Councils, road contractors and hire fleets have to cut brambles, saplings and tall grass on banks too steep to stand or ride on. They need a remote-controlled tracked brush mower that one person steers from safe ground. Stones and cuttings must stay low and close to it. If the radio link drops or someone presses stop, it must halt, hold on the slope and shut down its engine.

The buyer supplies dealer groups, who each sell the machine in their own colours and repair it in small workshops. Those workshops stock one engine, which must be used: petrol, 452 cc, 13 hp, governed to 2,900 rpm, with a vertical 25.4 mm shaft (6.35 mm key) and four M10 feet at 210 × 144 mm. Their chargers and spares are for 24 V.

The maker is a sheet-metal and welding shop. The volume won't pay for casting patterns or large moulds. Welded frames come out a millimetre or two off, and cannot be machined afterwards.

| Target | Limit |
|---|---|
| Volume | 600 a year |
| Works cost | €7,500 at most |
| Cutting width | 635 mm |
| Cutting height, set by remote | 35 to 105 mm or wider |
| Slope, any direction | 45° |
| Speed on the level | 3 km/h at least |
| Length × width × height (gate and trailer) | 1,200 × 1,200 × 800 mm at most |
| Mass | 350 kg at most |
| Push on the front guard | 2,200 N |
| Air temperature | up to 40 °C |
| Radio range | 150 m |

**Design reasoning**

**What a 45° bank asks**

1. **Loads.** I aim for 293 kg, but my estimates by group add up to 315 kg, so the drive is sized for 315. The slope pulls 315 × 9.81 × sin 45° = 2,185 N. Rolling resistance of 0.1 adds 219 N. The structure is sized for the full 350 kg, or 3,430 N, standing on one track.

**Where the cutter goes**

2. **Deck between the tracks.** A deck ahead of them would cut the grass before it is rolled. But the deck is 783 mm long and a track 938 mm, about 1,720 mm in line against 1,200 allowed. Between the tracks the machine is 1,050 mm wide. The price is that each track rolls a 150 mm strip outside the cut, which has to wait for the next pass.

3. **The engine rides on the deck.** Its shaft drives the cutter directly. An engine fixed in the frame would need a cutter belt that follows 90 mm of height change. The lift therefore raises about 86 kg, and leads and fuel hose need slack. Ribs 48 mm high stiffen the 4 mm deck; I estimate its first mode at 75 Hz against 48 Hz running, still to be tested.

**Driving the tracks from a moving engine**

4. **Electric drive.** A hydrostatic drive would need flexing hoses from the deck, an oil cooler and radio-worked valves. A belt-driven 28 V, 110 A generator (3 kW) needs only cables, and two brushless gearmotors take radio commands through their drivers.

5. **Motor size.** The 12-tooth sprocket moves the track 720 mm a turn, a radius of 114.6 mm. The slope needs (2,185 + 219) / 2 × 0.1146 = 138 N m a side. A 1,200 W motor at 3,000 rpm gives 3.8 N m; through 45:1 at 90% that is 154 N m, and the drivers limit the peak to 190. Through 40:1 it would be 137, with no reserve. A 600 W motor would need 90:1 for the same torque and crawl at 1.4 km/h. The 4 N m spring brake holds 180 N m at the sprocket; the slope alone asks 125.

6. **Mounting.** The gearmotor enters from outside and bolts to a 10 mm tapped ring behind the side plate. Peak torque puts about 62 MPa of shear in the 25 mm shaft, keyway not counted. The reducer's bearings carry the overhung sprocket; their rating must be confirmed with the supplier.

**Track frames without machining**

7. **Wheels.** Each folded beam holds two flat 8 mm carriers with all lower wheel axes cut in one plate, so welding cannot move them. Every wheel runs on two sealed 6204 bearings. An M12 jack screw moves the front idler through 40 mm to tension the track.

8. **Body frame.** Side plates of 4 mm are joined by a 40 × 60 × 3 tube. A rail of the same tube outside each plate takes the tracks' twist: 3,430 N × 104 mm = 357 N m, or 28 MPa of shear.

9. **Room for error.** Lift pivots float 1 mm each way, the front deck lugs are slotted, the wheel axles are shimmed and the cage is shimmed by 0.5 to 4 mm.

**Raising 86 kg level**

10. **Four bell cranks.** With 140 mm arms they keep the deck level from 30 to 120 mm. The deck asks 86 × 9.81 × 0.14 = 118 N m. One 2,500 N actuator gives 368 N m at its shortest lever, 147 mm. I use two, so that the wide deck is pushed at both sides; a cross bar joins the front cranks. Self-locking screws hold the height.

**Knives, stones and cuttings**

11. **Swinging knives.** A rigid blade passes every stump's shock to the crankshaft; two pivoted knives fold back. Each weighs about 0.3 kg and pulls 0.3 × 0.254 × 304² = 7.0 kN. The S355 bar has 38 × 8 mm left beside the pivot hole: 23 MPa. Knives are hardened 42CrMo4, their bushes case-hardened.

12. **Guarding.** Skirts reach 10 mm below the knives. In front hang 28 chains. Behind, a steel deflector with a rubber flap turns cuttings to the ground.

**A cage and panels in any colour**

13. **Cage.** It is bent 32 × 2 tube, bolted on, so cage and panels can be painted apart from the frame. With 2,200 N at the middle of the front hoop, between rails 332 mm apart, bending is 2,200 × 332 / 4 / 1,331 mm³ = 137 MPa; S235 yields at 235.

14. **Covers.** The two ASA top covers are vacuum-formed, because cost and volume rule out large moulds. Only the small lamp bezels are injection-moulded.

**Making**

- Laser-cut and folded: plates, deck, panels, box, levers. S235 for structure, DC01 for most thin sheet, S355 for sprockets, blade bar and yokes.
- Sawn: cross tube, side rails, struts, cross bar. Bent: cage and stainless tail pipe.
- Turned: C45 wheels, axles and blade hub; S235 pulleys, pins and spacers.
- Die-cut: the EPDM flap.
- Most steel is powder-coated, with threads and clamped faces masked; small loose parts are zinc-plated.
- Bought: engine, generator, gearmotors, rubber tracks, actuators, batteries, tank, electrics, bearings, gas spring.

**Cables and stopping**

- Two 12 V, 20 Ah batteries feed the 24 V rail through a 150 A breaker. Main leads are 25 mm², motor phases 10 mm².
- The control box is tested on the bench; outside leads end in plugs or lugs.
- The stop button or loss of radio opens the contactor, closes the brakes and earths the ignition.
- The brake resistors take 700 W each for only a minute, so the controller keeps every steep descent to the 600 W that both take continuously, at 45° 600 / 2,185 = 0.27 m/s, or 1 km/h. It reads the slope from a tilt sensor on its board.
- The antenna stands upright through the cowl, outside the steel box.

**Assembly and service**

1. Weld and coat frame, beams, deck and cage.
2. Fit gearmotors, track frames, sprockets and tracks; tension the tracks.
3. Fit the lift cranks. Build engine, generator, belt and cutter on the deck, raise it from below and pin it.
4. Fit tank, batteries and control box, and connect the leads.
5. Shim and bolt the cage; add top plate, hood and panels.

The hood opens 80° on a gas spring. The batteries lift out once the top plate and their strap are off. The split belt guard comes off with the cutter in place.

**Check against the brief**

- 600 a year: the processes suit it, but it isn't shown until the shop hours are worked out.
- Cost: not costed. Sheet parts, formed covers, direct cutter drive and parts shared left and right serve it. Before release, purchase prices and shop hours must be added up against the €7,500.
- Cutting width: not yet certain, as the estimated 636 mm passes by only 1. The knives can reach 643 mm, 6.5 mm short of the skirts, but fly slightly swung, as their centre of mass pulls into line. With pivots 200 mm from the shaft they would cut an estimated 628, about 7 too few; the pivots sit at 204 mm: 628 + 2 × 4 = 636 mm, to be measured at full speed.
- Cutting height: met, 30 to 120 mm against 35 to 105.
- 45° slope: missed so far, for want of sure grip. The motors' continuous 154 N m a side covers the 138 at 315 kg, but the full 350 kg would ask 138 × 350 / 315 = 153. That leaves no real reserve, so rolling resistance and gearbox efficiency, both assumed here, have to be measured. The tracks also need a grip coefficient of at least 1, which rubber may not find on wet grass: they must get steel spikes, whose length, number and fixing have to be worked out, and pull tests with the machine secured by a line must prove them before release. Engine oil supply and stability need trials too; first the engine's maker must state the tilt it allows, and the machine's centre of mass must be calculated.
- Speed: 2.9 km/h at rated motor speed, 0.1 short. On the level the motors are lightly loaded and should reach 3,000 × 28 / 24 = 3,500 rpm on the generator's 28 V, or 3.4 km/h; to be tested.
- Size: met, about 1,040 × 1,050 × 682 mm of the 1,200 × 1,200 × 800 allowed.
- Mass: open. The estimated 315 kg, 22 above my aim, leaves 35 for the blade brake, spikes and cooling duct, which still have to be designed and weighed.
- Front push: the hoop holds by calculation; rails, welds and feet to be tested.
- 40 °C: to be tested with covers on; the engine's cooling air has no duct, and one that keeps hot air away from its fan has to be designed.
- Stopping: missed for the knives, which run down without a brake.
- Radio range of 150 m, engine shutdown, halting and holding on the slope, the slowed descent, and thrown stones: to be tested.
- Engine and 24 V: met. The deck and drive fit its 25.4 mm shaft, 6.35 mm key and M10 feet at 210 × 144 mm; two 12 V batteries in series give 24 V.

A trade-off I accept: a full climb takes at least 2.1 kW of the engine's power from the cutter.

A danger I don't accept: there is no blade brake or clutch, so the knives run down after a stop. A spring brake on the crankshaft, held open by the stop circuit, must halt them, and its torque and room have to be worked out.

This brake, the tracks' spikes and the engine's cooling duct are not in the model that follows. All three hold up its release.

design.py (build123d, millimetres) builds the pieces and their assembly, and ends with product, the parts list, where each made piece names the folder of its shop programs. Its other words: bodies: what moves as one, the first standing still; joins: how the copies of a body hold; joints: a tree, each at 0 in the pose drawn; after: joints that move first; stops: copies that meet at the end of a range; loops: pins that close a linkage; couples: gears, screws, belts and cables; rolls: how it runs on the floor; cables: drawn only; order: each copy with the way it comes from, and how far; show: about six seconds of the product at work; along: threaded on before the wire is fixed; yearly: how many are made in a year; spec: the ratings, loads, sizes and flows of such a product; drives: what moves each axis; tools: tool points with their payload. Part 1 of 4:

FILE: design.py
"""Remote-controlled tracked brush mower: 635 mm cutter, 452 cc engine, two brushless track drives.

x runs to the machine's left, y to its rear. Frame, cage and body panels are drawn about the machine's own datum,
on the ground under its middle; a handed piece is drawn for the left side.
"""

import math
from functools import cache

from build123d import *


UP, DOWN, LEFT, RIGHT, FORE, AFT = (Vector(v) for v in ((0, 0, 1), (0, 0, -1), (1, 0, 0), (-1, 0, 0), (0, -1, 0), (0, 1, 0)))
ON_BASE = (Align.CENTER, Align.CENTER, Align.MIN)
CLEAR = {3: 3.4, 4: 4.5, 5: 5.5, 6: 6.6, 8: 9, 10: 11, 12: 13}  # clearance holes by thread
PITCH = {3: 0.5, 4: 0.7, 5: 0.8, 6: 1, 8: 1.25, 10: 1.5, 12: 1.75}
CLINCH = {4: (5.4, 7.9, 2), 5: (6.4, 8.7, 2), 6: (8.7, 11, 4)}  # self-clinching nuts: hole, body, height
WIDE = {6: 9, 8: 11}  # holes under flanged heads, where one weldment meets another
WELD_GAP = 0.1

# Guard cage
TUBE, TUBE_WALL, TUBE_BEND, NOTCH = 32, 2, 64, 33
HOOP_Y, HOOP_Z, HOOP_HALF, HOOP_FOOT = -477, 370, 225, (289, 262)
FRONT_HOOP = [(HOOP_FOOT[0], HOOP_Y, HOOP_FOOT[1]), (HOOP_HALF, HOOP_Y, HOOP_Z)]
RAIL_X, RAIL_Z = 297, 586
RAIL = [Vector(166, HOOP_Y, HOOP_Z), Vector(238, -358, 501), Vector(RAIL_X, -31, RAIL_Z), Vector(RAIL_X, 396, RAIL_Z)]
TOP_HOOP, TOP_HOOP_BEND = [(RAIL_X, 312, RAIL_Z), (RAIL_X, 236, 642), (90, 222, 666)], 48
REAR_BOW = [(RAIL_X, 376, RAIL_Z), (130, 376, 628)]
TAB_T, TAB_W, TAB_L, TAB_HOLE = 6, 24, 31, 23
STRAP_T, STRAP_W, STRAP_Y, STRAP_KNEE, STRAP_BOLT_Z = 6, 50, (75, 285), 530, 498
PAD_T, PAD_H, STRAP_SHIM_T = 8, 30, 2  # the straps are bolted to pads on the side plates, over shims of 0.5 to 4 as the cage comes out
HINGE_X, HINGE_Y, HINGE_Z, KNUCKLE_W, HINGE_LUG_T = 115, -471, 414, 20, 6
HINGE_W, HINGE_BORE = KNUCKLE_W + 2 * HINGE_LUG_T + 1, 8.3
HOOD_OPEN, HINGE_PLATE_T, BUFFER_H = 80, 3, 3.5
STAY_L, STAY_EYE_W, STAY_PIN, STAY_LUG_T = 585, 10, 8.1, 5  # the gas spring that holds the hood open and ends its swing
STAY_HEAD, STAY_FOOT_Z = Vector(-180, -330, 482), 470
STAY_OPEN = Vector(0, HINGE_Y, HINGE_Z) + (STAY_HEAD - Vector(0, HINGE_Y, HINGE_Z)).rotate(Axis.X, HOOD_OPEN)
STAY_FOOT = Vector(STAY_HEAD.X, STAY_OPEN.Y + math.sqrt(STAY_L ** 2 - (STAY_OPEN.Z - STAY_FOOT_Z) ** 2), STAY_FOOT_Z)
LOCK_HOLE, LOCK_FLATS, LOCK_GRIP = 19.2, 16.2, 20.2  # cam lock 19 x 20
KEEPER_RAMP, FINGER_HOLD = (14, 2.5), (-250, 154, 64, 24)  # run and rise; x, y, length and width

# Body panels
SKIN, PANEL = 350, 2  # half the body's width; sheet thickness
SEAM_Z, TAIL_Y, BREAK_Y = 358, 545, 402  # the seam along the side; the rear end; where the rear cowl begins
SHOULDER_FOOT, SHOULDER_TIP, SHOULDER_KNEE = Vector(SKIN, -379, SEAM_Z), Vector(SKIN, -330, 479), Vector(SKIN, -35, 563)
SHOULDER_FALL, SHOULDER_BAND = 15, 38
HOOD_LINE = [(-457, 397), (-345, 500), (RAIL[2].Y, RAIL_Z), (195, RAIL_Z)]  # y, z
HOOD_HALF = [158, 217, 277, 277]
RECESS, RECESS_LINE = 10, [(115, -392), (146, HOOD_LINE[1][0]), (222, -42)]  # depth of the mesh; x, y of its edge
MESH_T, MESH_PITCH, MESH_HOLE = 1.5, 13, 9.5
MESH_LIP = (RECESS_LINE[2][0] - 4, RECESS - 0.5)  # half width and height of the top mesh's rear lip, under the white cover
COVER_T, COVER_Z, COVER_DRAFT, COVER_R, COVER_GAP = 3, 618, 12, 7, 0.3
POST_D, POST_THREAD = 14, 14
COVER_NOSE, COVER_BROW = (-322, 516), -62  # y, z of the nose's top edge; y where the slope meets the top
COVER_PLAN = [(60, -325), (196, -95), (210, 0), (210, 190)]
COVER_POD = [(212, -52), (230, -25), (226, 188)]
TAIL_PLAN = [(212, 204), (212, 290), (170, 350)]
COWL_SIDE, COWL_HALF, COWL_Z, COWL_HEM = 541, 225, 608, 482
GRILLE_Y, GRILLE_FRAME_T = -482, 4
SIDE_PANEL_PITCH, SIDE_PANEL_HOLE = 12, 4
BEZEL_T, BEZEL_WALL, BEZEL_H = 3, 2.5, 12
BEZEL_R = 1.5  # in its inside corners
BEZEL_CORNERS = [(240, 384), (326, 469), (266, 476), (224, 411)]  # x, z of its screws

# Main frame
WALL_X, WALL_T = 342, 4  # inner face and thickness of the side plates
CHEEK = [Vector(WALL_X + WALL_T, -381, SEAM_Z - 3), Vector(WALL_X + WALL_T, -462, 223), Vector(240, -454, SEAM_Z - 3)]
SILL_Z, SILL_T = 235, 6
SHELF_Z, SHELF_Y, SHELF_T = 430, (150, 320), 3
TRAY_Z, TRAY_Y, TRAY_T = 248, (338, 490), 3
CROSS_TUBE, CROSS_TUBE_AT = (40, 60, 3), (435, 166)  # behind the deck's outlet; the side rails are of the same tube
SOCKET, SOCKET_WALL, SOCKET_AT = 45, 6, [(-323, 311), (490, 455)]
OUTRIGGER_Y, OUTRIGGER_W, OUTRIGGER_T = (10, 300), 70, 5
SIDE_RAIL_Y, SIDE_RAIL_MITRE = (OUTRIGGER_Y[0] - OUTRIGGER_W / 2, CROSS_TUBE_AT[0] + CROSS_TUBE[0] / 2 + 10), 45  # along the side plate

# Tracks
TRACK_X, TRACK_W, TRACK_PITCH = 450, 150, 60
BAND, TREAD, CORD, HORN, HORN_GAP = 16, 14, 9.6, 18, 40  # CORD: from the inner face to the pitch line
IDLER_D, IDLER_HOLE, ROLLER_D, WHEEL_W = 150, 25, 84, 36
IDLER_Z, ROLLER_Z = BAND + TREAD + IDLER_D / 2, BAND + TREAD + ROLLER_D / 2
IDLER_Y, ROLLER_Y, TOP_ROLLER_Y = (-288, 440), (-54, 100, 254), 62
IDLER_SLIDE = (-12, 28)
SPROCKET_Y, SPROCKET_Z, SPROCKET_TEETH, SPROCKET_T = 245, 320, 12, 15
SPROCKET_R = round(SPROCKET_TEETH * TRACK_PITCH / math.tau - CORD)
BEAM_W, BEAM_T, BEAM_TOP, BEAM_HEM = 110, 4, 142, 84
CARRIER_T, CARRIER_BOLT_Y, CARRIER_BOLT_Z = 8, (-205, -85, 35, 165, 290), 110
AXLE_L, AXLE_D, AXLE_COLLAR, AXLE_THREAD = BEAM_W - 2 * (BEAM_T + CARRIER_T), 20, 26, 28
AXLE_SHIM = 1.5  # slid in last, 0.5 to 2.5 as the coated beam comes out
BEARING_D, BEARING_W, BEARING_RACE = 47, 14, 28.6  # 6204-2RS
BEARING_AT = 3 - WHEEL_W / 2  # the shoulder in the wheel
UPRIGHT_T, STRUT_D, STRUT_RISE, STRUT_L, STRUT_Y = 6, 20, 42, 172, -78
BULKHEAD_Y, BULKHEAD_T, TENON_W = -168, 12, 20
YOKE_T, YOKE_BACK_T, YOKE_W, YOKE_H, YOKE_L = 6, 8, 62, 44, 87  # YOKE_L: from the axle to its back
JACK_L, JACK_DOG = 70, (8.5, 6)  # the track's jack screw, DIN 561 M12, and its dog point
DRIVE_SHAFT, DRIVE_PILOT, DRIVE_BOLTS, DRIVE_RATIO = 25, 120, 112, 45
MOTOR_SOCKET = (46, -86)  # its seat, from the axis and along it; sunk so that the motor passes the pilot bore
DRIVE_FLANGE, DRIVE_FLANGE_T, DRIVE_RING_T = 140, 11, 10  # the gearmotor goes in from outside
DRIVE_KEYWAY = (8, DRIVE_SHAFT / 2 + 3.3)  # DIN 6885
SPROCKET_HUB_L, SPROCKET_HUB_D, SPROCKET_SEAT, SPROCKET_HUB_X, END_WASHER_T = 50, 64, 52, 428, 5

# Deck and cutter; the machine stands set to cut at CUT_HEIGHT
CUT_HEIGHT, CUT_RANGE, CUT_CIRCLE = 110, (30, 120), 643  # the circle with the knives straight out; they fly slightly swung, on about 636
DECK_Z, DECK_T, DECK_HALF, DECK_Y = CUT_HEIGHT + 112, 4, 332, (-461, 322)
LIP_Z, CHAIN_Y, CHAIN_COUNT, CHAIN_STEP, CHAIN_RAIL_T, CHAIN_ROD = DECK_Z - 32, -434, 28, 22.5, 3, 6
CHAIN_WIRE, CHAIN_PITCH, CHAIN_W, CHAIN_LINKS = 4, 28, 18, 4
FLAP_T, FLAP_STRIP_T = 4, 3
SKIRT_Z, DEFLECTOR_Y, DEFLECTOR_T = CUT_HEIGHT - 10, DECK_Y[1] + 70, 3
# The ribs raise the engine's first mode on the deck to about 75 Hz, against 48 Hz running
RIB_X, RIB_Y, RIB_H, RIB_END, RIB_LAP = 135, (-400, -148, 108), 48, 12, 20
LUG_TENON, SLOT_PLAY = 30, 0.4
EXHAUST, TAIL_PIPE_RUN, TAIL_PIPE_BEND, PIPE_FLANGE_T, PIPE_BOLTS = Vector(162, -278, DECK_Z + 100), 96, 48, 4, 52  # the muffler's outlet
TAIL_PIPE = [EXHAUST + FORE * 0.5, EXHAUST + FORE * TAIL_PIPE_RUN, Vector(EXHAUST.X, EXHAUST.Y - TAIL_PIPE_RUN, DECK_Z - 20)]
CHAIN_ROD_L = 2 * (DECK_HALF - DECK_T - 1)
CRANK_Y, CRANK_D, CRANK_L, CRANK_KEY, ENGINE_BOLTS = -20, 25.4, 80, 6.35, (210, 144)
BELT_W, BELT_H, BELT_PITCH_H, BELT_FLANK, BELT_CENTRES = 13, 10, 3.3, 17, 264.7  # V-belt XPA 832 in ISO 4183 grooves of 34 degrees
ENGINE_PULLEY, GENERATOR_PULLEY, PULLEY_W, PULLEY_Z = 112, 80, 22, DECK_Z - 32
GENERATOR_Y, GENERATOR_SHAFT, GENERATOR_EARS = CRANK_Y + BELT_CENTRES, 17, 180
GENERATOR_SLIDE, GENERATOR_PAD, JACK_LUG_Y, JACK_LUG_T, BELT_JACK_Z = (-17, 13), 66, 142, 8, 20  # slides in to take the belt, out to tension it
GUARD_HALF, GUARD_BRIM, GUARD_DEEP, GUARD_HOLE = 67, 91, DECK_Z - DECK_T - PULLEY_Z + 11, 56
CRANK_KEYWAY, GENERATOR_KEYWAY, PULLEY_L = (CRANK_KEY, CRANK_D / 2 + 2.9), (5, GENERATOR_SHAFT / 2 + 2.3), PULLEY_W + 4  # ANSI B17.1 and DIN 6885
KNIFE_T, KNIFE_PIVOT, KNIFE_EDGE, KNIFE_BEVEL, KNIFE_BUSH, KNIFE_BOLT = 5, 204, 33, 30, 24, 12.2
KNIFE_SPIGOT, KNIFE_FLANGE, KNIFE_HEAD, KNIFE_WASHER_T, CENTRE_WASHER_T = 18, (38, 5), 26.9, 6, 3  # countersunk for ISO 10642 M12
BLADE_BAR_T, BLADE_BAR_Z, BLADE_HUB_BOLTS = 8, CUT_HEIGHT + KNIFE_T + 0.5, 68
BLADE_HUB_L, BLADE_HUB_FLANGE = PULLEY_Z - BLADE_BAR_Z - BLADE_BAR_T, (90, 14)

# Lift: four bell cranks in a parallelogram
PIVOT_Y, PIVOT_Z, PIVOT_D = (-238, 122), 265, 20
LEVER_X, LEVER_T, DECK_ARM, TIE_ARM, CROSS_BAR_AT, CROSS_BAR_D = 310, 8, 140, 90, (-138, 86), 25
CROSS_BAR_L, CROSS_BAR_THREAD = 2 * LEVER_X - LEVER_T, 22
END_FLOAT = 1  # each way at every pivot and link pin, so that the welded frame, cranks and deck needn't agree in width
LEVER_HUB_D, LEVER_HUB_BORE, LEVER_HUB_X = 34, 23, (302, WALL_X - 1.5 - END_FLOAT)
LINK_X = LEVER_X - LEVER_T - 1 - END_FLOAT  # the middle plane of tie rods and deck lugs
STROKE, ACTUATOR_SHUT, ACTUATOR_PIN = 100, 215, 10.2
LIFT_SWING = math.asin((CUT_RANGE[1] - CUT_RANGE[0]) / 2 / DECK_ARM)
LIFT_ANGLE = math.asin((CUT_HEIGHT - sum(CUT_RANGE) / 2) / DECK_ARM)
PUSH_ARM = STROKE / 2 / math.sin(LIFT_SWING)
ANCHOR = Vector(LEVER_X, PIVOT_Y[0] + STROKE / 2 + ACTUATOR_SHUT, PIVOT_Z + PUSH_ARM * math.cos(LIFT_SWING))

# Tank, batteries and control box
TANK, TANK_Y, TANK_WAIST, BAND_W = (340, 134, 128), 208, 3, 30
FILLER_Y, TANK_OUTLET = -42, Vector(-70, -42, TANK[2] + 12)  # on the tank
BATTERY, BATTERY_Y, BATTERY_Z, BATTERY_PLAY = (181, 77, 167), 384, TRAY_Z + PANEL, 1.5
BATTERY_STRAP_Y, BATTERY_STRAP_T, BATTERY_BOLT_L, LINER_T = 394, 5, 190, 4
BOX_HALF, BOX_Y, BOX_TOP, BOX_T, BOX_FLANGE, REAR_PANEL_Y = 312, (430, 514), 512, 1.5, 22, 520
SEAL_W, FILTER_SEAT, UNIT_EAR_T = 18, 4, 3
BOARD, BOARD_HOLES, BOARD_T, STANDOFF = (190, 100), (90, 90, 3, 2), 1.6, 8  # its holes: pitch and count, both ways
UPPER_ROW, LOWER_ROW = 486, 446  # of the box's glands and sockets
BOX_UNITS = {"driver": (115, 308), "contactor": (150, LOWER_ROW), "receiver": (0, UPPER_ROW), "board": (0, 415)}  # x, z on its front wall
UNIT_SIZES = {"driver": (160, 96, 58), "contactor": (60, 56, 52), "receiver": (54, 32, 16)}  # without their ears
ENTRIES = {"motor": (256, 385), "battery": (220, LOWER_ROW), "engine": (256, LOWER_ROW), "resistor": (292, LOWER_ROW), "lamp": (256, UPPER_ROW), "lift": (292, UPPER_ROW)}  # x, z on each side
SOCKET_HEAD, SOCKET_DEEP, PLUG_SEAT, PLUG_L, MOTOR_PLUG_L, CORE_OFF = 15, 14, 5, 40, 44, 5
RESISTOR, RESISTOR_AT, RESISTOR_EAR_T = (190, 60, 25), (358, 365), 2.5  # its size; y, z on each side plate
CORES = [(a, b) for a in (CORE_OFF, -CORE_OFF) for b in (CORE_OFF, -CORE_OFF)]  # a motor's three phases and its signal lead
ANTENNA_L = 150
CABLE_CLIP, LEAD_CLIP = (10.2, 2.3, 1.6, 13, 5.3), (5, 1.2, 2.4, 10.5, 4.4)  # bundle, band, both legs, to the screw, hole
PLUGS = {"supply": (-27, -40), "gauge": (-58, -41), "receiver": (13, -41), "stop": (28, -41), "fault lamp": (52, -41),  # on the board
         "left lift": (86, -24), "left lamp": (87, -8), "engine": (86, 11), "contactor": (87, 30), "left driver": (36, 42),
         "right lift": (-86, -24), "right lamp": (-87, -8), "fan": (-87, 28), "right driver": (-36, 42)}


# Places and planes

def at(point, way=UP, across=None):
    """A place whose z axis points along way."""
    return Plane(origin=point, z_dir=way, x_dir=across).location


def flip(v):
    return Vector(-Vector(v).X, Vector(v).Y, Vector(v).Z)


def both(places):
    """Places on the left side, then their images on the right."""
    return [*places, *(at(flip(p.position), flip(p.z_axis.direction), flip(p.x_axis.direction)) for p in places)]


def sunk(places, depth):
    return [p * Pos(0, 0, -depth) for p in places]


def across(half):
    """A whole outline from its left half, of (x, y, z) or (x, y, z, corner radius)."""
    return [*half, *((-tuple(p)[0], *tuple(p)[1:]) for p in reversed(half))]


def through(a, b, c, out):
    normal = (b - a).cross(c - a)
    return Plane(origin=a, x_dir=b - a, z_dir=normal if normal.dot(out) > 0 else -normal)


def on(plane, x=None, y=None, z=None):
    """The point of a plane that has the two given coordinates."""
    way = LEFT if x is None else AFT if y is None else UP
    start = Vector(x or 0, y or 0, z or 0)
    return start + way * ((plane.origin - start).dot(plane.z_dir) / way.dot(plane.z_dir))


def crease(one, other, x):
    """The point at x of the line where two planes meet; one's origin lies on that line."""
    way = one.z_dir.cross(other.z_dir)
    return one.origin + way * ((x - one.origin.X) / way.X)


def inset(corners, by):
    """The corners of a flat outline, each side moved inward by its entry of by."""
    corners = [Vector(c) for c in corners]
    normal, out = outline_normal(corners), []
    for k, here in enumerate(corners):
        before, after = (normal.cross(v).normalized() for v in (here - corners[k - 1], corners[(k + 1) % len(corners)] - here))
        cos = before.dot(after)
        out.append(here + (before * (by[k - 1] - cos * by[k]) + after * (by[k] - cos * by[k - 1])) / (1 - cos * cos))
    return out


def outline_normal(corners):
    return sum((a.cross(b) for a, b in zip(corners, corners[1:] + corners[:1])), Vector()).normalized()


def outline(corners):
    """A flat face from corners (x, y, z) or (x, y, z, radius)."""
    face = Face(Wire.make_polygon([tuple(c)[:3] for c in corners]))
    for c in corners:
        if len(tuple(c)) > 3 and c[3]:
            face = face.fillet_2d(c[3], [face.vertices().sort_by_distance(c[:3])[0]])
    return face


def folded(t, r, out, *panels, pierced=None):
    """Sheet of thickness t, folded at inner radius r. Each panel is the outline of an outer face, drawn to the sharp corner,
    and hangs on the first earlier panel with which it shares a line. out: the first one's outer side. pierced: {panel: wires of holes}."""
    panels = [[(Vector(*tuple(c)[:3]), (*tuple(c), 0)[3]) for c in panel] for panel in panels]
    corners = lambda k: [c for c, _ in panels[k]]
    sides = lambda k: list(enumerate(zip(corners(k), corners(k)[1:] + corners(k)[:1])))

    def shared(k):
        return next((j, m, n, (b - a).dot(d - c) > 0) for j in range(k) for m, (a, b) in sides(j) for n, (c, d) in sides(k)
                    if all((p - a).cross((b - a).normalized()).length < 1e-4 for p in (c, d)))

    if outline_normal(corners(0)).dot(out) < 0:
        panels[0].reverse()
    setback, bends = [[0] * len(p) for p in panels], []
    for k in range(1, len(panels)):
        if shared(k)[3]:
            panels[k].reverse()
        j, m, n, _ = shared(k)
        (a, b), first, second = sides(j)[m][1], outline_normal(corners(j)), outline_normal(corners(k))
        convex = first.cross(second).dot(b - a) > 0
        radius, angle = r + t * convex, first.get_angle(second)
        setback[j][m] = setback[k][n] = radius * math.tan(math.radians(angle / 2))
        bends.append((j, m, k, n, first, second, -radius if convex else radius, angle))
    flats, solids = [inset(corners(k), setback[k]) for k in range(len(panels))], []
    for k, flat in enumerate(flats):
        face = outline([(*c, radius) for c, (_, radius) in zip(flat, panels[k])])
        solids.append(Solid.extrude(Face(face.outer_wire(), (pierced or {}).get(k, [])), outline_normal(flat) * -t))
    for j, m, k, n, first, second, radius, angle in bends:
        a, b = flats[j][m], flats[j][(m + 1) % len(flats[j])]
        way = (b - a).normalized()
        ends = sorted((p - a).dot(way) for p in (a, b, flats[k][n], flats[k][(n + 1) % len(flats[k])]))
        p, q = a + way * ends[1], a + way * ends[2]
        solids.append(Solid.revolve(outline([p, q, q - first * t, p - first * t]), angle, Axis(a + first * radius, first.cross(second))))
    return solids[0].fuse(*solids[1:])


def lattice(plane, pitch, hole, field, keep_off=None, hexagons=True):
    """Wires of the staggered holes whose middles lie in the outline field, and not in keep_off."""
    def inside(corners, x, y):
        return sum((a.Y > y) != (b.Y > y) and x < a.X + (y - a.Y) * (b.X - a.X) / (b.Y - a.Y) for a, b in zip(corners, corners[1:] + corners[:1])) % 2

    field, keep_off = ([plane.to_local_coords(Vector(*tuple(c)[:3])) for c in corners] for corners in (field, keep_off or []))
    rise, corner = round(pitch * math.sqrt(3) / 2, 1), hole / math.sqrt(3)
    one = Wire.make_polygon([Vector(0, corner).rotate(Axis.Z, 60 * k) for k in range(6)]) if hexagons else Wire.make_circle(hole / 2)
    spots = [((k + row % 2 / 2) * pitch, row * rise) for row in range(-60, 60) for k in range(-60, 60)]
    return [plane.location * Pos(x, y) * one for x, y in spots if inside(field, x, y) and not inside(keep_off, x, y)]


def web(*circles):
    """The outline that a string would take round circles (x, y, radius), listed anticlockwise."""
    ends = []
    for (x1, y1, r1), (x2, y2, r2) in zip(circles, circles[1:] + circles[:1]):
        way = math.atan2(y2 - y1, x2 - x1) - math.acos((r1 - r2) / math.hypot(x2 - x1, y2 - y1))
        ends.append([Vector(x + r * math.cos(way), y + r * math.sin(way)) for x, y, r in ((x1, y1, r1), (x2, y2, r2))])
    edges = []
    for (a, b), (c, _) in zip(ends, ends[1:] + ends[:1]):
        edges += [Edge.make_line(a, b), Edge.make_tangent_arc(b, b - a, c)]
    return Face(Wire(edges))


def drill(places, d, deep=12):
    with Locations(*places):
        Hole(d / 2, deep)


def turned(*profile):
    """Revolves a half section of (radius, z) about z."""
    with BuildSketch(Plane.XZ) as section:
        Polygon(*profile, align=None)
    revolve(section.sketch, Axis.Z)


def keyway(width, reach):
    Box(reach, width, 400, align=(Align.MIN, Align.CENTER, Align.CENTER), mode=Mode.SUBTRACT)


def saddle(start, toward, axis):
    """Where the notching cutter stands, for a tube that leaves another one at start."""
    way = Vector(toward) - Vector(start)
    return at(Vector(start) - (way - axis * way.dot(axis)).normalized() * ((NOTCH - TUBE) / 2 - WELD_GAP), axis)


def bent_tube(points, radius, notch=None):
    """Cage tube along points, notched at the saddles given."""
    with BuildPart() as tube:
        with BuildLine() as path:
            FilletPolyline(*points, radius=radius)
        with BuildSketch(Plane(origin=points[0], z_dir=Vector(points[1]) - Vector(points[0]))):
            Circle(TUBE / 2)
            Circle(TUBE / 2 - TUBE_WALL, mode=Mode.SUBTRACT)
        sweep(path=path.wire())
        if notch:
            drill(notch, NOTCH, 60)
    return tube.part


# The body's facets
LAMP_FACET = through(SHOULDER_TIP, RAIL[0], RAIL[1], FORE)
SLOPE_FACET = through(SHOULDER_TIP, SHOULDER_KNEE, SHOULDER_TIP + RAIL[2] - RAIL[1], UP)
TOP_FACET = Plane(origin=SHOULDER_KNEE, x_dir=AFT, z_dir=UP.rotate(Axis.Y, SHOULDER_FALL))
CHEEK_FACET = through(*CHEEK, FORE)
HOOD_FACETS = [Plane(origin=(0, y0, z0), x_dir=LEFT, z_dir=(0, z0 - z1, y1 - y0)) for (y0, z0), (y1, z1) in zip(HOOD_LINE, HOOD_LINE[1:])]
MESH_FACETS = [facet.offset(-RECESS) for facet in HOOD_FACETS[:2]]
BEZEL_PLANE = Plane(origin=on(LAMP_FACET, x=BEZEL_CORNERS[0][0], z=BEZEL_CORNERS[0][1]), x_dir=RAIL[1] - RAIL[0], z_dir=LAMP_FACET.z_dir)


def beside_rail(facet, run, y, side=LEFT):
    """The place, a sheet's thickness above its tab, of the screw whose tab is welded to that run of the rail."""
    a, way = RAIL[run], (RAIL[run + 1] - RAIL[run]).normalized()
    axis = a + way * ((y - a.Y) / way.Y)
    above, out = (axis - facet.origin).dot(facet.z_dir), way.cross(facet.z_dir)
    out *= math.copysign(1, out.dot(side))
    return at(axis - facet.z_dir * above + out * (math.sqrt((TUBE / 2) ** 2 - (above + PANEL) ** 2) + WELD_GAP + TAB_HOLE), facet.z_dir, out)


def side_of(x, spots, way=LEFT):
    return [at((x, y, z), way, AFT) for y, z in spots]


def lever_point(pivot, y, z, x=LEVER_X):
    return Vector(x, PIVOT_Y[pivot], PIVOT_Z) + Vector(0, y, z).rotate(Axis.X, -math.degrees(LIFT_ANGLE))


def track_circles(offset=0):
    return [(IDLER_Y[0], IDLER_Z, IDLER_D / 2 + offset), (IDLER_Y[1], IDLER_Z, IDLER_D / 2 + offset), (SPROCKET_Y, SPROCKET_Z, SPROCKET_R + offset)]


LUG_PINS = [lever_point(pivot, -DECK_ARM, 0, LINK_X) for pivot in (0, 1)]
TRACK_RUN = math.hypot(SPROCKET_Y - IDLER_Y[0], SPROCKET_Z - IDLER_Z)
TRACK_RISE = math.asin((SPROCKET_Z - IDLER_Z) / TRACK_RUN) + math.asin((SPROCKET_R - IDLER_D / 2) / TRACK_RUN)
TOP_ROLLER_Z = IDLER_Z + (TOP_ROLLER_Y - IDLER_Y[0]) * math.tan(TRACK_RISE) + (IDLER_D - ROLLER_D) / 2 / math.cos(TRACK_RISE)

# Screw patterns: each place is where the head bears, with z out of the work
SHOULDER_SCREWS = [beside_rail(LAMP_FACET, 0, -447), beside_rail(SLOPE_FACET, 1, -195), beside_rail(TOP_FACET, 2, 22), beside_rail(TOP_FACET, 2, 350)]
SKIRT_SCREWS = side_of(SKIN, [(-330, 346), (-190, 346)])
SIDE_PANEL_SCREWS = side_of(SKIN - PANEL, [(255, 456)])
BEZEL_SCREWS = [at(on(LAMP_FACET, x=x, z=z) + LAMP_FACET.z_dir * BEZEL_T, LAMP_FACET.z_dir) for x, z in BEZEL_CORNERS]
HOOD_RESTS = [beside_rail(HOOD_FACETS[2].offset(-BUFFER_H), 2, 110, RIGHT)]
TOP_PLATE_SCREWS = [beside_rail(HOOD_FACETS[2], 2, y, RIGHT) for y in (272, 342)]
LID_SCREWS = both([at((x, y, COVER_Z + PANEL)) for x, y in ((90, 0), (140, 150))])
TAIL_SCREWS = both([at((125, 270, COVER_Z + PANEL))])
GRILLE_SCREWS = [at((x, GRILLE_Y - PANEL, z), FORE) for x, z in ((0, 341), (163, 341), (-163, 341), (0, 256), (192, 256), (-192, 256), (254, 263), (-254, 263))]
SILL_BOLTS = [at((x, -450, SILL_Z + SILL_T + GRILLE_FRAME_T)) for x in (-200, -100, 0, 100, 200)]
STRAP_BOLTS = side_of(WALL_X - PAD_T - STRAP_SHIM_T - STRAP_T, [(y + step, STRAP_BOLT_Z) for y in STRAP_Y for step in (-12, 12)], RIGHT)
COWL_SCREWS = side_of(SKIN - PANEL, [(420, 520)])
REFLECTOR = at((SKIN - PANEL, 505, 513), LEFT, AFT)
REFLECTOR_SCREWS = [REFLECTOR * Pos(x, 0, 4) for x in (-27, 27)]
LID_RING = BOX_FLANGE - SEAL_W / 2  # from the box's walls to the middle of its seal
REAR_PANEL_SCREWS = both([at((x, REAR_PANEL_Y, z), AFT, LEFT) for x, z in
                          [(BOX_HALF + LID_RING, (TRAY_Z + BOX_TOP) / 2), *((x, z) for x in (100, 300) for z in (TRAY_Z - LID_RING, BOX_TOP + LID_RING))]])
DRIVE = at((WALL_X, SPROCKET_Y, SPROCKET_Z), LEFT, UP)
DRIVE_SCREWS = [DRIVE * p * Pos(0, 0, WALL_T + DRIVE_FLANGE_T) for p in GridLocations(DRIVE_BOLTS, DRIVE_BOLTS, 2, 2)]
OUTRIGGER_BOLTS = [at((TRACK_X + x, y, BEAM_TOP + OUTRIGGER_T)) for y in OUTRIGGER_Y for x in (-25, 25)]
LIP_SCREWS = [at((118 * (k - 2.5), DECK_Y[0], LIP_Z + 12), FORE) for k in range(6)]
FLAP_SCREWS = [at((x, DEFLECTOR_Y + FLAP_T + FLAP_STRIP_T, SKIRT_Z + 20), AFT) for x in (-285, -95, 95, 285)]
ENGINE = Pos(0, CRANK_Y, DECK_Z)
ENGINE_SCREWS = [at((ENGINE * p).position + DOWN * DECK_T, DOWN) for p in GridLocations(*ENGINE_BOLTS, 2, 2)]
GENERATOR = Pos(0, GENERATOR_Y, DECK_Z)
GENERATOR_SCREWS = both([at((GENERATOR_EARS / 2, GENERATOR_Y, DECK_Z - DECK_T), DOWN, LEFT)])
NOSE_SCREWS, GUARD_SCREWS = (both([at((GUARD_BRIM - 10, y, DECK_Z - DECK_T - PANEL), DOWN) for y in ys]) for ys in ([CRANK_Y - 40], [CRANK_Y + 30, GENERATOR_Y - 60]))
PIPE_SCREWS = [at(EXHAUST + FORE * PIPE_FLANGE_T + LEFT * s * PIPE_BOLTS / 2, FORE) for s in (1, -1)]
SHIELD_SCREWS = [at((232, y, DECK_Z + MESH_T)) for y in (-290, -176)]
TANK_SCREWS = both([Pos(TANK[0] / 2 + 17, TANK_Y, SHELF_Z + PANEL)])
BATTERY_STRAP_Z = BATTERY_Z + BATTERY[2] + LINER_T
BATTERY_SCREWS = both([Pos(BATTERY[0] + 13, BATTERY_STRAP_Y, BATTERY_STRAP_Z + BATTERY_STRAP_T)])
BATTERY_NUTS = [Pos(p.position.X, p.position.Y, TRAY_Z) for p in BATTERY_SCREWS]
BOX_SCREWS = both([at((x, 472, TRAY_Z - TRAY_T), DOWN) for x in (100, 270)])
BOX_SPACERS = both(side_of(BOX_HALF, [(456, 425)]))
BREAKER = Pos(224, 192, SHELF_Z)  # its button is reached with the hood open
BREAKER_SCREWS = [BREAKER * Pos(0, y, 8) for y in (-28, 28)]
CABLE_CLIPS = both([Pos(ENTRIES["engine"][0], 260, SHELF_Z)])
RESISTORS = both([at((WALL_X, *RESISTOR_AT), RIGHT, UP)])
RESISTOR_EARS = [Pos(s * (RESISTOR[0] / 2 + 7), 0, RESISTOR_EAR_T) for s in (1, -1)]
RESISTOR_SCREWS = [p * ear for p in RESISTORS for ear in RESISTOR_EARS]
LIFT_LEAD_Z, LEAD_Z, LEAD_KNEE_Y, LEAD_FALL = 455, 521, -30, 16  # the lamp's lead follows the side plate's upper edge
LEAD_DOWN = FORE.rotate(Axis.X, LEAD_FALL)
LEAD_CLIPS = [*(at((WALL_X, y, z), RIGHT, UP) for y, z in ((170, LIFT_LEAD_Z), (345, LEAD_Z), (10, LEAD_Z))),
              at(Vector(WALL_X, LEAD_KNEE_Y, LEAD_Z) + LEAD_DOWN * 200, RIGHT, UP.rotate(Axis.X, LEAD_FALL))]
CABLE_CLIP_SCREWS, LEAD_CLIP_SCREWS = ([p * Pos(clip[3], 0, clip[2]) for p in places] for clip, places in ((CABLE_CLIP, CABLE_CLIPS), (LEAD_CLIP, LEAD_CLIPS)))
HOOD_LOCK = Pos(246, 170, RAIL_Z)
STOP_BUTTON = Pos(0, 475, COWL_Z)
ON_WALL = {name: at((x, BOX_Y[0] + BOX_T, z), AFT, LEFT) for name, (x, z) in BOX_UNITS.items()}
DRIVERS = both([ON_WALL["driver"]])
UNIT_EARS = {name: [Pos(s * (size[0] / 2 + 7), 0, UNIT_EAR_T) for s in (1, -1)] for name, size in UNIT_SIZES.items()}
UNIT_SCREWS = [p * ear for name, ears in UNIT_EARS.items() for p in (DRIVERS if name == "driver" else [ON_WALL[name]]) for ear in ears]
STANDOFFS = [ON_WALL["board"] * p * Pos(0, 0, -BOX_T) for p in GridLocations(*BOARD_HOLES)]
ON_BOX = {name: both([at((x, BOX_Y[0], z), FORE, UP)]) for name, (x, z) in ENTRIES.items()}
STOP_SOCKET, ANTENNA = (Pos(x, STOP_BUTTON.position.Y, BOX_TOP) for x in (70, -120))  # the antenna stands up through the cowl
SOCKETS = {"Power": (20, [*ON_BOX["resistor"], ON_BOX["engine"][0]]), "Lead": (16, [*ON_BOX["lift"], *ON_BOX["lamp"], STOP_SOCKET])}  # thread, places
# Controls on the rear panel: x and the thread that goes through it
CONTROLS = {"Key switch": (-150, 22), "Battery gauge": (-80, 30), "Fault lamp": (40, 12), "Control fuse": (110, 16), "Charge fuse": (150, 16), "Charge socket": (210, 16)}
ON_PANEL = {name: at((x, REAR_PANEL_Y, UPPER_ROW), AFT, LEFT) for name, (x, _) in CONTROLS.items()}
FAN = at((-200, REAR_PANEL_Y - PANEL, 320), FORE, LEFT)
VENTS = both([FAN * Pos(0, 0, -PANEL) * Rot(180)])  # air in through the fan, out on the other side
FAN_HOLES = list(GridLocations(71.5, 71.5, 2, 2))
FAN_SCREWS, OUTLET_SCREWS = ([vent * p * Pos(0, 0, FILTER_SEAT) for p in FAN_HOLES] for vent in VENTS)


# Guard cage

def make_front_hoop():
    return bent_tube(across(FRONT_HOOP), TUBE_BEND)


@cache
def make_rail_left():
    return bent_tube(RAIL, TUBE_BEND, [saddle(*RAIL[:2], LEFT)])


def make_rail_right():
    return mirror(make_rail_left(), Plane.YZ)


def make_top_hoop():
    return bent_tube(across(TOP_HOOP), TOP_HOOP_BEND, both([saddle(*TOP_HOOP[:2], AFT)]))


def make_rear_bow():
    return bent_tube(across(REAR_BOW), TUBE_BEND, both([saddle(*REAR_BOW, AFT)]))


def make_cage_tab():
    with BuildPart() as tab:
        with BuildSketch() as blank:
            with Locations((TAB_L / 2 - TAB_HOLE, 0)):
                Rectangle(TAB_L, TAB_W)
            fillet(blank.vertices().group_by(Axis.X)[-1], 6)
            Circle(6 / 2, mode=Mode.SUBTRACT)
        extrude(amount=-TAB_T)
    return tab.part


def make_cage_strap():
    x, half, tip = WALL_X - PAD_T - STRAP_SHIM_T, STRAP_W / 2, (RAIL_X + 4, RAIL_Z - TUBE / 2 + 0.4)
    with BuildPart() as strap:
        add(folded(STRAP_T, 8, LEFT,
                   [(x, -half, STRAP_BOLT_Z - 14, 5), (x, half, STRAP_BOLT_Z - 14, 5), (x, half, STRAP_KNEE), (x, -half, STRAP_KNEE)],
                   [(x, -half, STRAP_KNEE), (x, half, STRAP_KNEE), (tip[0], half, tip[1]), (tip[0], -half, tip[1])]))
        drill([Pos(0, -STRAP_Y[0]) * p for p in STRAP_BOLTS[:2]], WIDE[8])
    return strap.part


def strap_plate(t, hole):
    with BuildPart() as plate:
        with BuildSketch():
            RectangleRounded(STRAP_W, PAD_H, 4)
        extrude(amount=t)
        drill([Pos(p.position.Y - STRAP_Y[0]) for p in STRAP_BOLTS[:2]], hole)
    return plate.part


def make_strap_pad():
    return strap_plate(PAD_T, 8)


def make_strap_shim():
    return strap_plate(STRAP_SHIM_T, CLEAR[8])


def grille_outline(by, foot, radius):
    """The opening of the front hoop at the grille's plane, by inside the tube's axis, down to foot."""
    lean = math.atan2(HOOP_FOOT[0] - HOOP_HALF, HOOP_Z - HOOP_FOOT[1])
    half = lambda z: HOOP_HALF + (HOOP_Z - z) * math.tan(lean) - by / math.cos(lean)
    return across([(half(foot), GRILLE_Y, foot, radius), (half(HOOP_Z - by), GRILLE_Y, HOOP_Z - by, TUBE_BEND - by)])


def make_grille_frame():
    foot = SILL_Z + SILL_T
    with BuildPart() as frame:
        add(folded(GRILLE_FRAME_T, 4, FORE, grille_outline(TUBE / 2 + WELD_GAP, foot, 0), across([(255, GRILLE_Y, foot), (255, -437, foot, 5)]),
                   pierced={0: [outline(grille_outline(40, foot + 32, 5)).outer_wire()]}))
        drill(GRILLE_SCREWS, CLINCH[6][0])
        drill(SILL_BOLTS, WIDE[6], 8)
    return frame.part


KNUCKLE_FOOT = [HOOD_FACETS[0].origin + HOOD_FACETS[0].y_dir * run - Vector(0, HINGE_Y, HINGE_Z) for run in (4, 34)]


def make_hinge_lug():
    down = HOOP_Y - HINGE_Y, HOOP_Z - HINGE_Z
    with BuildPart() as lug:
        with BuildSketch(Plane.YZ):
            add(web((0, 0, 11), (*down, 15)))
            with Locations(down):
                Circle(TUBE / 2 + WELD_GAP, mode=Mode.SUBTRACT)
            Circle(HINGE_BORE / 2, mode=Mode.SUBTRACT)
        extrude(amount=HINGE_LUG_T / 2, both=True)
    return lug.part


# Hood

def make_hood():
    edge = [(x, y, z) for x, (y, z) in zip(HOOD_HALF, HOOD_LINE)]
    hem = (HOOD_HALF[0] - 14, *HOOD_LINE[0])
    with BuildPart() as hood:
        add(folded(PANEL, 4, UP, across(edge[1:3]), across(edge[:2]), across([edge[2], (*edge[3], 6)]), across([hem, (*hem[:2], hem[2] - 17)])))
        for facet, corners in zip(HOOD_FACETS, (RECESS_LINE[:2], RECESS_LINE[1:])):
            extrude(outline(across([on(facet, x, y) for x, y in corners])), 8, facet.z_dir, both=True, mode=Mode.SUBTRACT)
        with BuildSketch(Plane(HOOD_LOCK)):
            Circle(LOCK_HOLE / 2)
            Rectangle(LOCK_FLATS, 2 * LOCK_HOLE, mode=Mode.INTERSECT)
        with BuildSketch(Plane.XY.offset(RAIL_Z)):
            with Locations(FINGER_HOLD[:2]):
                SlotOverall(*FINGER_HOLD[2:], rotation=90)
        extrude(amount=-PANEL, mode=Mode.SUBTRACT)
    return hood.part


def make_hinge_plate():
    """Spreads the knuckles' load under the hood's nose."""
    with BuildPart() as plate:
        with BuildSketch():
            RectangleRounded(300, 64, 6)
        extrude(amount=-HINGE_PLATE_T)
    return plate.part


def stay_lug(eye, corners):
    with BuildSketch(Plane.YZ) as blank:
        add(outline([(y - eye.Y, z - eye.Z, 0) for y, z in corners]))
        Circle(12)
        Circle(STAY_PIN / 2, mode=Mode.SUBTRACT)
    extrude(blank.sketch, STAY_LUG_T / 2, LEFT, both=True)


def make_stay_lug():
    knee = HOOD_LINE[1][0]
    seam = [on(HOOD_FACETS[run > 0].offset(-PANEL - WELD_GAP), 0, knee + run) for run in (-30, -4, 4, 50)]
    with BuildPart() as lug:
        stay_lug(STAY_HEAD, [*((p.Y, p.Z) for p in seam), (seam[-1].Y, seam[-1].Z - 8), (STAY_HEAD.Y + 16, STAY_HEAD.Z + 12), (STAY_HEAD.Y + 4, STAY_HEAD.Z - 10), (seam[0].Y + 5, seam[0].Z - 6)])
    return lug.part


def make_stay_bracket():
    y, z, lip, top = STAY_FOOT.Y, STAY_FOOT.Z, SHELF_Y[0] - WELD_GAP, SHELF_Z + WELD_GAP
    with BuildPart() as bracket:
        stay_lug(STAY_FOOT, [(y, z + 11), (lip, top + 30), (lip + 40, top + 8), (lip + 40, top), (lip, top), (lip, top - 28), (lip - 10, top - 28), (y, z - 11)])
    return bracket.part


def crease_of_mesh():
    first, second = MESH_FACETS
    return first.origin + first.y_dir * ((second.origin - first.origin).dot(second.z_dir) / first.y_dir.dot(second.z_dir))


def make_recess_wall():
    """The strip that hangs from the hood's window and carries the mesh."""
    under = [facet.offset(-PANEL - gap) for facet, gap in zip(HOOD_FACETS, (1.1, 0.15))]
    floor = [facet.offset(WELD_GAP) for facet in MESH_FACETS]
    knee = lambda planes, x: min((on(p, x, RECESS_LINE[1][1]) for p in planes), key=lambda v: v.Z)
    (x0, y0), (x1, _), (x2, y2) = RECESS_LINE
    top = [on(under[0], x0, y0), knee(under, x1), on(under[1], x2, y2)]
    low = [on(floor[0], x0, y0), knee(floor, x1), on(floor[1], x2, y2)]
    ridge = crease_of_mesh().Y
    sides = [[top[0], top[1], low[1], low[0]], [top[1], top[2], low[2], on(floor[1], x1 + (x2 - x1) * (ridge - low[1].Y) / (y2 - low[1].Y), ridge), low[1]]]
    with BuildPart() as wall:
        add(folded(MESH_T, 2, AFT, across([top[0], low[0]]), *sides, *([flip(c) for c in side] for side in sides)))
    return wall.part


def make_top_mesh():
    """Its rear lip stands in the hood's window and is welded along that edge, so that the whole width carries the hood's tail."""
    (first, second), knee = MESH_FACETS, crease_of_mesh()
    (x0, y0), (x1, y1), (x2, y2) = RECESS_LINE
    root = on(HOOD_FACETS[1], MESH_LIP[0], y2) - second.z_dir * RECESS - second.y_dir * (MESH_T + WELD_GAP)
    front = across([on(first, x0 + 4, y0 - 5), Vector(x1 + 10, knee.Y, knee.Z)])
    rear = lambda y: across([Vector(x1 + 10, knee.Y, knee.Z), on(second, x2 + 8, y)])
    covered = across([on(second, x - 8, y + 5) for x, y in COVER_PLAN[:3]])
    holes = {0: lattice(second, MESH_PITCH, MESH_HOLE, inset(rear(y2), [14] * 4), covered), 1: lattice(first, MESH_PITCH, MESH_HOLE, inset(front, [13] * 4))}
    with BuildPart() as mesh:
        add(folded(MESH_T, 2, UP, rear(root.Y), front, across([root, root + second.z_dir * MESH_LIP[1]]), pierced=holes), clean=False)
    return mesh.part


def make_hood_knuckle():
    with BuildPart() as knuckle:
        with BuildSketch(Plane.YZ):
            Circle(10)
            Polygon((-6, -8), *((p.Y, p.Z) for p in KNUCKLE_FOOT), (0, 10), align=None)
            Circle(HINGE_BORE / 2, mode=Mode.SUBTRACT)
        extrude(amount=KNUCKLE_W / 2, both=True)
    return knuckle.part


def make_cover_post():
    high = COVER_Z - COVER_T - RAIL_Z
    with BuildPart() as post:
        turned((0, 0), (POST_D / 2, 0), (POST_D / 2, high - 0.5), (POST_D / 2 - 0.5, high), (0, high))
        drill([Pos(0, 0, high)], 6, POST_THREAD)
    return post.part


def faceted(planes, wall, floor):
    """The block under all planes, wall inside them, down to floor, with blended edges."""
    with BuildPart() as block:
        with Locations((0, 0, floor)):
            Box(700, 900, 300, align=ON_BASE)
        for plane in planes:
            split(bisect_by=plane.offset(-wall), keep=Keep.BOTTOM)
        fillet([e for e in block.edges() if e.bounding_box().max.Z > floor + 1], COVER_R - wall)
    return block.part


def drafted(plan, height):
    """The leaning walls of a plan (left half, front to rear); height gives the z at which a corner holds."""
    corners = [Vector(x, y, height(y)) for x, y, _ in across([(x, y, 0) for x, y in plan])]
    walls = []
    for a, b in zip(corners, corners[1:] + corners[:1]):
        out = (b - a).cross(UP).normalized()
        walls.append(through(a, b, a + UP - out * math.tan(math.radians(COVER_DRAFT)), out))
    return walls


def cover_body(wall, floor):
    """The white cover as a solid block: wall = 0 its outside, wall = COVER_T its forming tool."""
    top, nose, brow = Plane.XY.offset(COVER_Z), Vector(0, *COVER_NOSE), Vector(0, COVER_BROW, COVER_Z)
    slope = through(nose, nose + LEFT, brow, UP)
    bevel = [on(slope, 40, COVER_NOSE[0]), on(slope, 150, COVER_BROW), Vector(194, -95, 590)]
    walls = drafted(COVER_PLAN, lambda y: min(on(MESH_FACETS[1], 0, y).Z, RAIL_Z))
    main = faceted([top, slope, through(*bevel, UP), through(*map(flip, bevel), UP), *walls], wall, floor)
    return main + faceted([top.offset(-6), slope.offset(-6), *drafted(COVER_POD, lambda y: RAIL_Z)], wall, floor)


def cover_seat():
    """What the cover's rim is routed to: the mesh in front, the hood behind the window."""
    step = on(HOOD_FACETS[1], 0, RECESS_LINE[2][1] - 14)
    line = [on(MESH_FACETS[1], 0, -400), step - HOOD_FACETS[1].z_dir * RECESS, step, Vector(0, *HOOD_LINE[2]), Vector(0, 250, RAIL_Z)]
    return [p + UP * COVER_GAP for p in line]


def make_engine_cover():
    with BuildPart() as cover:
        add(cover_body(0, 470))
        add(cover_body(COVER_T, 460), mode=Mode.SUBTRACT)
        with BuildSketch(Plane.YZ):
            Polygon((-400, 400), (250, 400), *((p.Y, p.Z) for p in reversed(cover_seat())), align=None)
        extrude(amount=300, both=True, mode=Mode.SUBTRACT)
        drill(LID_SCREWS, CLEAR[6])
    return cover.part


def tail_body(wall, floor):
    return faceted([Plane.XY.offset(COVER_Z), *drafted(TAIL_PLAN, lambda y: RAIL_Z)], wall, floor)


def make_tail_cover():
    with BuildPart() as cover:
        add(tail_body(0, RAIL_Z + COVER_GAP))
        add(tail_body(COVER_T, RAIL_Z - 10), mode=Mode.SUBTRACT)
        drill(TAIL_SCREWS, CLEAR[6])
    return cover.part


def make_cover_lid():
    with BuildPart() as lid:
        extrude(outline(across([(x, y, COVER_Z, r) for x, y, r in ((112, COVER_BROW + 6, 40), (182, 30, 40), (186, 176, 8))])), PANEL, UP)
        drill(LID_SCREWS, CLEAR[6])
    return lid.part


def make_tail_lid():
    with BuildPart() as lid:
        extrude(outline(across([(x, y, COVER_Z, 8) for x, y in ((186, 218), (186, 288), (154, 334))])), PANEL, UP)
        drill(TAIL_SCREWS, CLEAR[6])
        with BuildSketch(Plane.XY.offset(COVER_Z)):
            with Locations((0, 300)):
                SlotOverall(90, 24)  # finger hold
        extrude(amount=PANEL, mode=Mode.SUBTRACT)
    return lid.part


def make_top_plate():
    half, front, bow = HOOD_HALF[3], HOOD_LINE[3][0] + 4, REAR_BOW[0][1] - TUBE / 2 - 3
    with BuildPart() as plate:
        low, (run, rise) = 0.1 - LOCK_GRIP, KEEPER_RAMP  # the cam rides down the ramp, and draws the hood onto its buffers
        keeper = [(HOOD_LOCK.position.X + x, front, RAIL_Z + z) for x, z in ((-24, 0), (4, 0), (4, low), (run - 24, low), (-24, low + rise))]
        add(folded(PANEL, 2, UP, across([(x, y, RAIL_Z, 4) for x, y in ((half, front), (half, bow), (200, bow), (200, BREAK_Y))]), keeper))
        drill(both(TOP_PLATE_SCREWS), CLEAR[6])
    return plate.part


# Sides, nose and tail

@cache
def make_shoulder_left():
    tip, knee, rear = SHOULDER_TIP, SHOULDER_KNEE, Vector(SKIN, BREAK_Y, SHOULDER_KNEE.Z)
    brow, top = crease(LAMP_FACET, SLOPE_FACET, 248.5), crease(TOP_FACET, SLOPE_FACET, 312)
    point = on(LAMP_FACET, x=233, z=SEAM_Z)
    start, end = tip + (knee - tip).normalized() * 3, knee - (knee - tip).normalized() * 0.4
    low = knee.Z - SHOULDER_BAND
    with BuildPart() as shoulder:
        add(folded(PANEL, 2, UP,
                   [tip, knee, top, brow],
                   [knee, rear, on(TOP_FACET, top.X, BREAK_Y), top],
                   [tip, brow, on(LAMP_FACET, x=193, z=379), point],
                   [tip, point, SHOULDER_FOOT],
                   [start, end, (SKIN, end.Y + 4, low), (SKIN, -296, 448, 3), (SKIN, -326, SEAM_Z - 1, 2), (SKIN, -176, SEAM_Z - 1, 2), (SKIN, -176, 335, 6), (SKIN, -346, 335, 6), (SKIN, -346, SEAM_Z), SHOULDER_FOOT + AFT * 3],
                   [knee + AFT * 0.6, rear, (SKIN, BREAK_Y, low, 3), (SKIN, knee.Y + 4.6, low)]))
        drill(SHOULDER_SCREWS + SKIRT_SCREWS, WIDE[6], 4)
        drill(BEZEL_SCREWS, CLINCH[5][0], 7)
        drill([HEADLAMP], 8, 4)  # the lamp's lead
    return shoulder.part


def make_shoulder_right():
    return mirror(make_shoulder_left(), Plane.YZ)

def make_side_panel():
    x = WALL_X + WALL_T
    edge = [(-345, 336), (-177, 336), (-177, SEAM_Z), (70, SEAM_Z), (190, 445), (BREAK_Y - 2, 445), (BREAK_Y - 2, 535), (-30, 535), (-318, 453), (-345, 380)]
    field = [(x, y, z) for y, z in ((-312, 368), (66, 368), (200, 468), (385, 468), (385, 514), (-30, 514), (-288, 441))]
    holes = lattice(Plane((x, 0, 440), AFT, LEFT), SIDE_PANEL_PITCH, SIDE_PANEL_HOLE, field, hexagons=False)
    screws = [p * Wire.make_circle(CLEAR[6] / 2) for p in sunk(SKIRT_SCREWS, 2 * PANEL) + sunk(SIDE_PANEL_SCREWS, PANEL)]
    with BuildPart() as panel:
        extrude(Face(outline([(x, y, z, 3) for y, z in edge]).outer_wire(), holes + screws), PANEL, LEFT, clean=False)
    return panel.part


def make_grille():
    foot = SILL_Z + SILL_T + 1
    holes = lattice(Plane((0, GRILLE_Y, 297), LEFT, FORE), MESH_PITCH, MESH_HOLE, grille_outline(TUBE / 2 + 9, foot + 8, 0))
    edge = outline(grille_outline(TUBE / 2 + 1, foot, 3)).outer_wire()
    screws = sunk(GRILLE_SCREWS, PANEL)
    middles = [h.center(CenterOf.MASS) for h in holes]
    holes = [h for h, c in zip(holes, middles) if all((c - s.position).length > 12 for s in screws) and (abs(c.X) < 170 or edge.distance_to(c) > 7.5)]
    with BuildPart() as grille:
        extrude(Face(edge, holes + [p * Wire.make_circle(CLEAR[6] / 2) for p in screws]), PANEL, FORE, clean=False)
    return grille.part


def bezel_outline(by, z):
    corners = [BEZEL_PLANE.to_local_coords(on(LAMP_FACET, x=x, z=z)) for x, z in BEZEL_CORNERS]
    return [Vector(c.X, c.Y, z) for c in inset(corners, by)]


BEZEL_MARGIN = [3, 8, 3, 9]  # from the screws to the foot of the raised rim, side by side
HEADLAMP = BEZEL_PLANE.location * Pos(sum(bezel_outline(BEZEL_MARGIN, 0), Vector()) / 4)


def rim_foot(part, z):
    """The edges where what is raised meets the flat at height z."""
    return part.faces().filter_by(Plane.XY).filter_by_position(Axis.Z, z - 0.1, z + 0.1)[0].inner_wires()[0].edges()


def bezel_room():
    """The hollow behind the louvres, which the mould's core forms."""
    with BuildPart() as room:
        loft([outline(bezel_outline([m + BEZEL_WALL + lean for m in BEZEL_MARGIN], z)) for lean, z in ((0, 0), (2.5, BEZEL_H - BEZEL_WALL))], ruled=True)
        fillet(room.edges().filter_by_position(Axis.Z, 1, BEZEL_H), BEZEL_R)
        extrude(outline(bezel_outline([-6.5] * 4, 0)), BEZEL_T, DOWN)
        fillet(rim_foot(room.part, 0), BEZEL_R + BEZEL_WALL)
        split(bisect_by=Plane.XY)
    return room.part


@cache
def make_bezel_left():
    with BuildPart() as bezel:
        extrude(outline([(*c, 6) for c in bezel_outline([-6.5] * 4, 0)]), BEZEL_T, UP)
        loft([outline(bezel_outline([m + lean for m in BEZEL_MARGIN], z)) for lean, z in ((0, BEZEL_T), (3, BEZEL_H))], ruled=True)
        fillet(bezel.edges().filter_by_position(Axis.Z, BEZEL_T + 1, BEZEL_H - 1), BEZEL_R + BEZEL_WALL)
        fillet(rim_foot(bezel.part, BEZEL_T), BEZEL_R)
        add(bezel_room(), mode=Mode.SUBTRACT)
        with BuildSketch(Plane.XY.offset(BEZEL_H)):  # louvres
            with Locations((64, 0)):
                with GridLocations(9, 0, 13, 1):
                    Rectangle(5.5, 200, rotation=-18)
            add(outline(bezel_outline([m + BEZEL_WALL + 3.2 for m in BEZEL_MARGIN], 0)), mode=Mode.INTERSECT)
        extrude(amount=BEZEL_WALL + 0.5, dir=DOWN, mode=Mode.SUBTRACT)
        drill([BEZEL_PLANE.location.inverse() * p for p in BEZEL_SCREWS], CLEAR[5], 4)
    return bezel.part


def make_bezel_right():
    return mirror(make_bezel_left(), Plane.XZ)


def make_cowl():
    x, front = SKIN - PANEL, BREAK_Y + 2
    panel = lambda a, b, r=0: [(a[0], front, a[1]), (a[0], TAIL_Y, a[1]), (b[0], TAIL_Y, b[1], r), (b[0], front, b[1], r)]
    with BuildPart() as cowl:
        add(folded(PANEL, 2, UP, panel((-COWL_HALF, COWL_Z), (COWL_HALF, COWL_Z)),
                   *(panel((s * COWL_HALF, COWL_Z), (s * x, COWL_SIDE)) for s in (1, -1)),
                   *(panel((s * x, COWL_SIDE), (s * x, COWL_HEM), 4) for s in (1, -1)),
                   across([(COWL_HALF - 3, front, COWL_Z), (COWL_HALF - 3, front, RAIL_Z - 4, 3)]),
                   across([(COWL_HALF - 8, TAIL_Y, COWL_Z), (x - 8, TAIL_Y, COWL_SIDE)])))
        drill(both(COWL_SCREWS), CLEAR[6], 8)
        drill(both(REFLECTOR_SCREWS), CLEAR[4], 8)
        drill([STOP_BUTTON], 22.3)
        drill([ANTENNA * Pos(0, 0, COWL_Z - BOX_TOP)], 16, 4)
    return cowl.part


# Main frame

@cache
def make_side_plate_left():
    x = WALL_X + WALL_T
    edge = [(-368, SEAM_Z - 3, 0), (-325, 458, 10), (-35, 541, 10), (BREAK_Y, 541, 4), (BREAK_Y, 534, 0), (TAIL_Y - 3, 534, 6), (TAIL_Y - 3, 235, 20), (CROSS_TUBE_AT[0] + 32, 120, 20), (-300, 120, 20)]
    windows = [[(-290, 375), (46, 375), (46, 512), (-30, 512), (-290, 438)], [(125, 478), (235, 478), (235, 516), (125, 516)]]
    with BuildPart() as plate:
        add(folded(WALL_T, 4, LEFT, [CHEEK[1], CHEEK[0], *((x, y, z, r) for y, z, r in edge)],
                   [CHEEK[0], CHEEK[1], on(CHEEK_FACET, x=330, z=230), CHEEK[2]],
                   pierced={0: [outline([(x, y, z, 12) for y, z in w]).outer_wire() for w in windows]}))
        drill([DRIVE], DRIVE_PILOT + 0.4)
        drill(DRIVE_SCREWS, CLEAR[10], 20)
        drill([at(lever_point(0, *CROSS_BAR_AT, x), LEFT)], 28)  # for a socket on the cross bar's bolt
        drill(side_of(x, [(y, PIVOT_Z) for y in PIVOT_Y]), PIVOT_D + 0.2)
        drill(STRAP_BOLTS, CLEAR[8], 20)
        drill(BOX_SPACERS[:1], CLEAR[6], 40)
        drill(SKIRT_SCREWS + SIDE_PANEL_SCREWS + COWL_SCREWS, CLINCH[6][0])
        drill(REFLECTOR_SCREWS + LEAD_CLIP_SCREWS + RESISTOR_SCREWS[:2], 4)
    return plate.part


def make_side_plate_right():
    return mirror(make_side_plate_left(), Plane.YZ)


def make_sill():
    inside, rear = CHEEK_FACET.offset(-WALL_T - WELD_GAP), -423
    plan = [(312, GRILLE_Y - PANEL, 4), *((x, on(inside, x=x, z=SILL_Z + SILL_T).Y, 0) for x in (316, WALL_X - 4)), (WALL_X - WELD_GAP, -441, 0), (WALL_X - WELD_GAP, rear, 0)]
    with BuildPart() as sill:
        add(folded(SILL_T, SILL_T, DOWN, across([(x, y, SILL_Z, r) for x, y, r in plan]), across([(318, rear, SILL_Z), (318, rear, SILL_Z + 36, 5)])))
        drill(SILL_BOLTS, 6)
    return sill.part


def make_socket():
    with BuildPart() as socket:
        with BuildSketch():
            RectangleRounded(SOCKET, SOCKET, SOCKET_WALL + 2)
            RectangleRounded(SOCKET - 2 * SOCKET_WALL, SOCKET - 2 * SOCKET_WALL, 2, mode=Mode.SUBTRACT)
        extrude(amount=SOCKET)
        drill([at((SOCKET / 2, 0, SOCKET / 2), LEFT)], 6, 8)
    return socket.part


def frame_tube(length):
    wide, high, wall = CROSS_TUBE
    with BuildPart() as tube:
        with BuildSketch(Plane.YZ):
            RectangleRounded(wide, high, 2 * wall)
            RectangleRounded(wide - 2 * wall, high - 2 * wall, wall, mode=Mode.SUBTRACT)
        extrude(amount=length / 2, both=True)
    return tube.part


def make_cross_tube():
    return frame_tube(2 * (WALL_X - WELD_GAP))


def make_side_rail():
    """Takes the outriggers' twist past the side plate, into the cross tube. Its rear end backs the whole of that tube, and is mitred to clear the track."""
    length = SIDE_RAIL_Y[1] - SIDE_RAIL_Y[0]
    with BuildPart() as rail:
        add(frame_tube(length))
        split(bisect_by=Plane((length / 2, CROSS_TUBE[0] / 2, 0), z_dir=LEFT.rotate(Axis.Z, -SIDE_RAIL_MITRE)), keep=Keep.BOTTOM)
    return rail.part


def make_drive_ring():
    with BuildPart() as ring:
        with BuildSketch():
            RectangleRounded(DRIVE_FLANGE, DRIVE_FLANGE, 14)
            Circle(DRIVE_PILOT / 2 + 0.5, mode=Mode.SUBTRACT)
        extrude(amount=-DRIVE_RING_T)
        drill(list(GridLocations(DRIVE_BOLTS, DRIVE_BOLTS, 2, 2)), 10)
    return ring.part


def channel(t, ends, top, lips):
    """A plate between the side plates, with lips that end at the heights given."""
    half = WALL_X - WELD_GAP
    return folded(t, t, UP, across([(half, y, top) for y in ends]), *(across([(half, y, top), (half, y, z)]) for y, z in zip(ends, lips)))


def make_shelf():
    with BuildPart() as shelf:
        add(channel(SHELF_T, SHELF_Y, SHELF_Z, [SHELF_Z - 34] * 2))
        drill(TANK_SCREWS + BREAKER_SCREWS, CLINCH[6][0])
        drill(CABLE_CLIP_SCREWS, CLINCH[5][0])
    return shelf.part
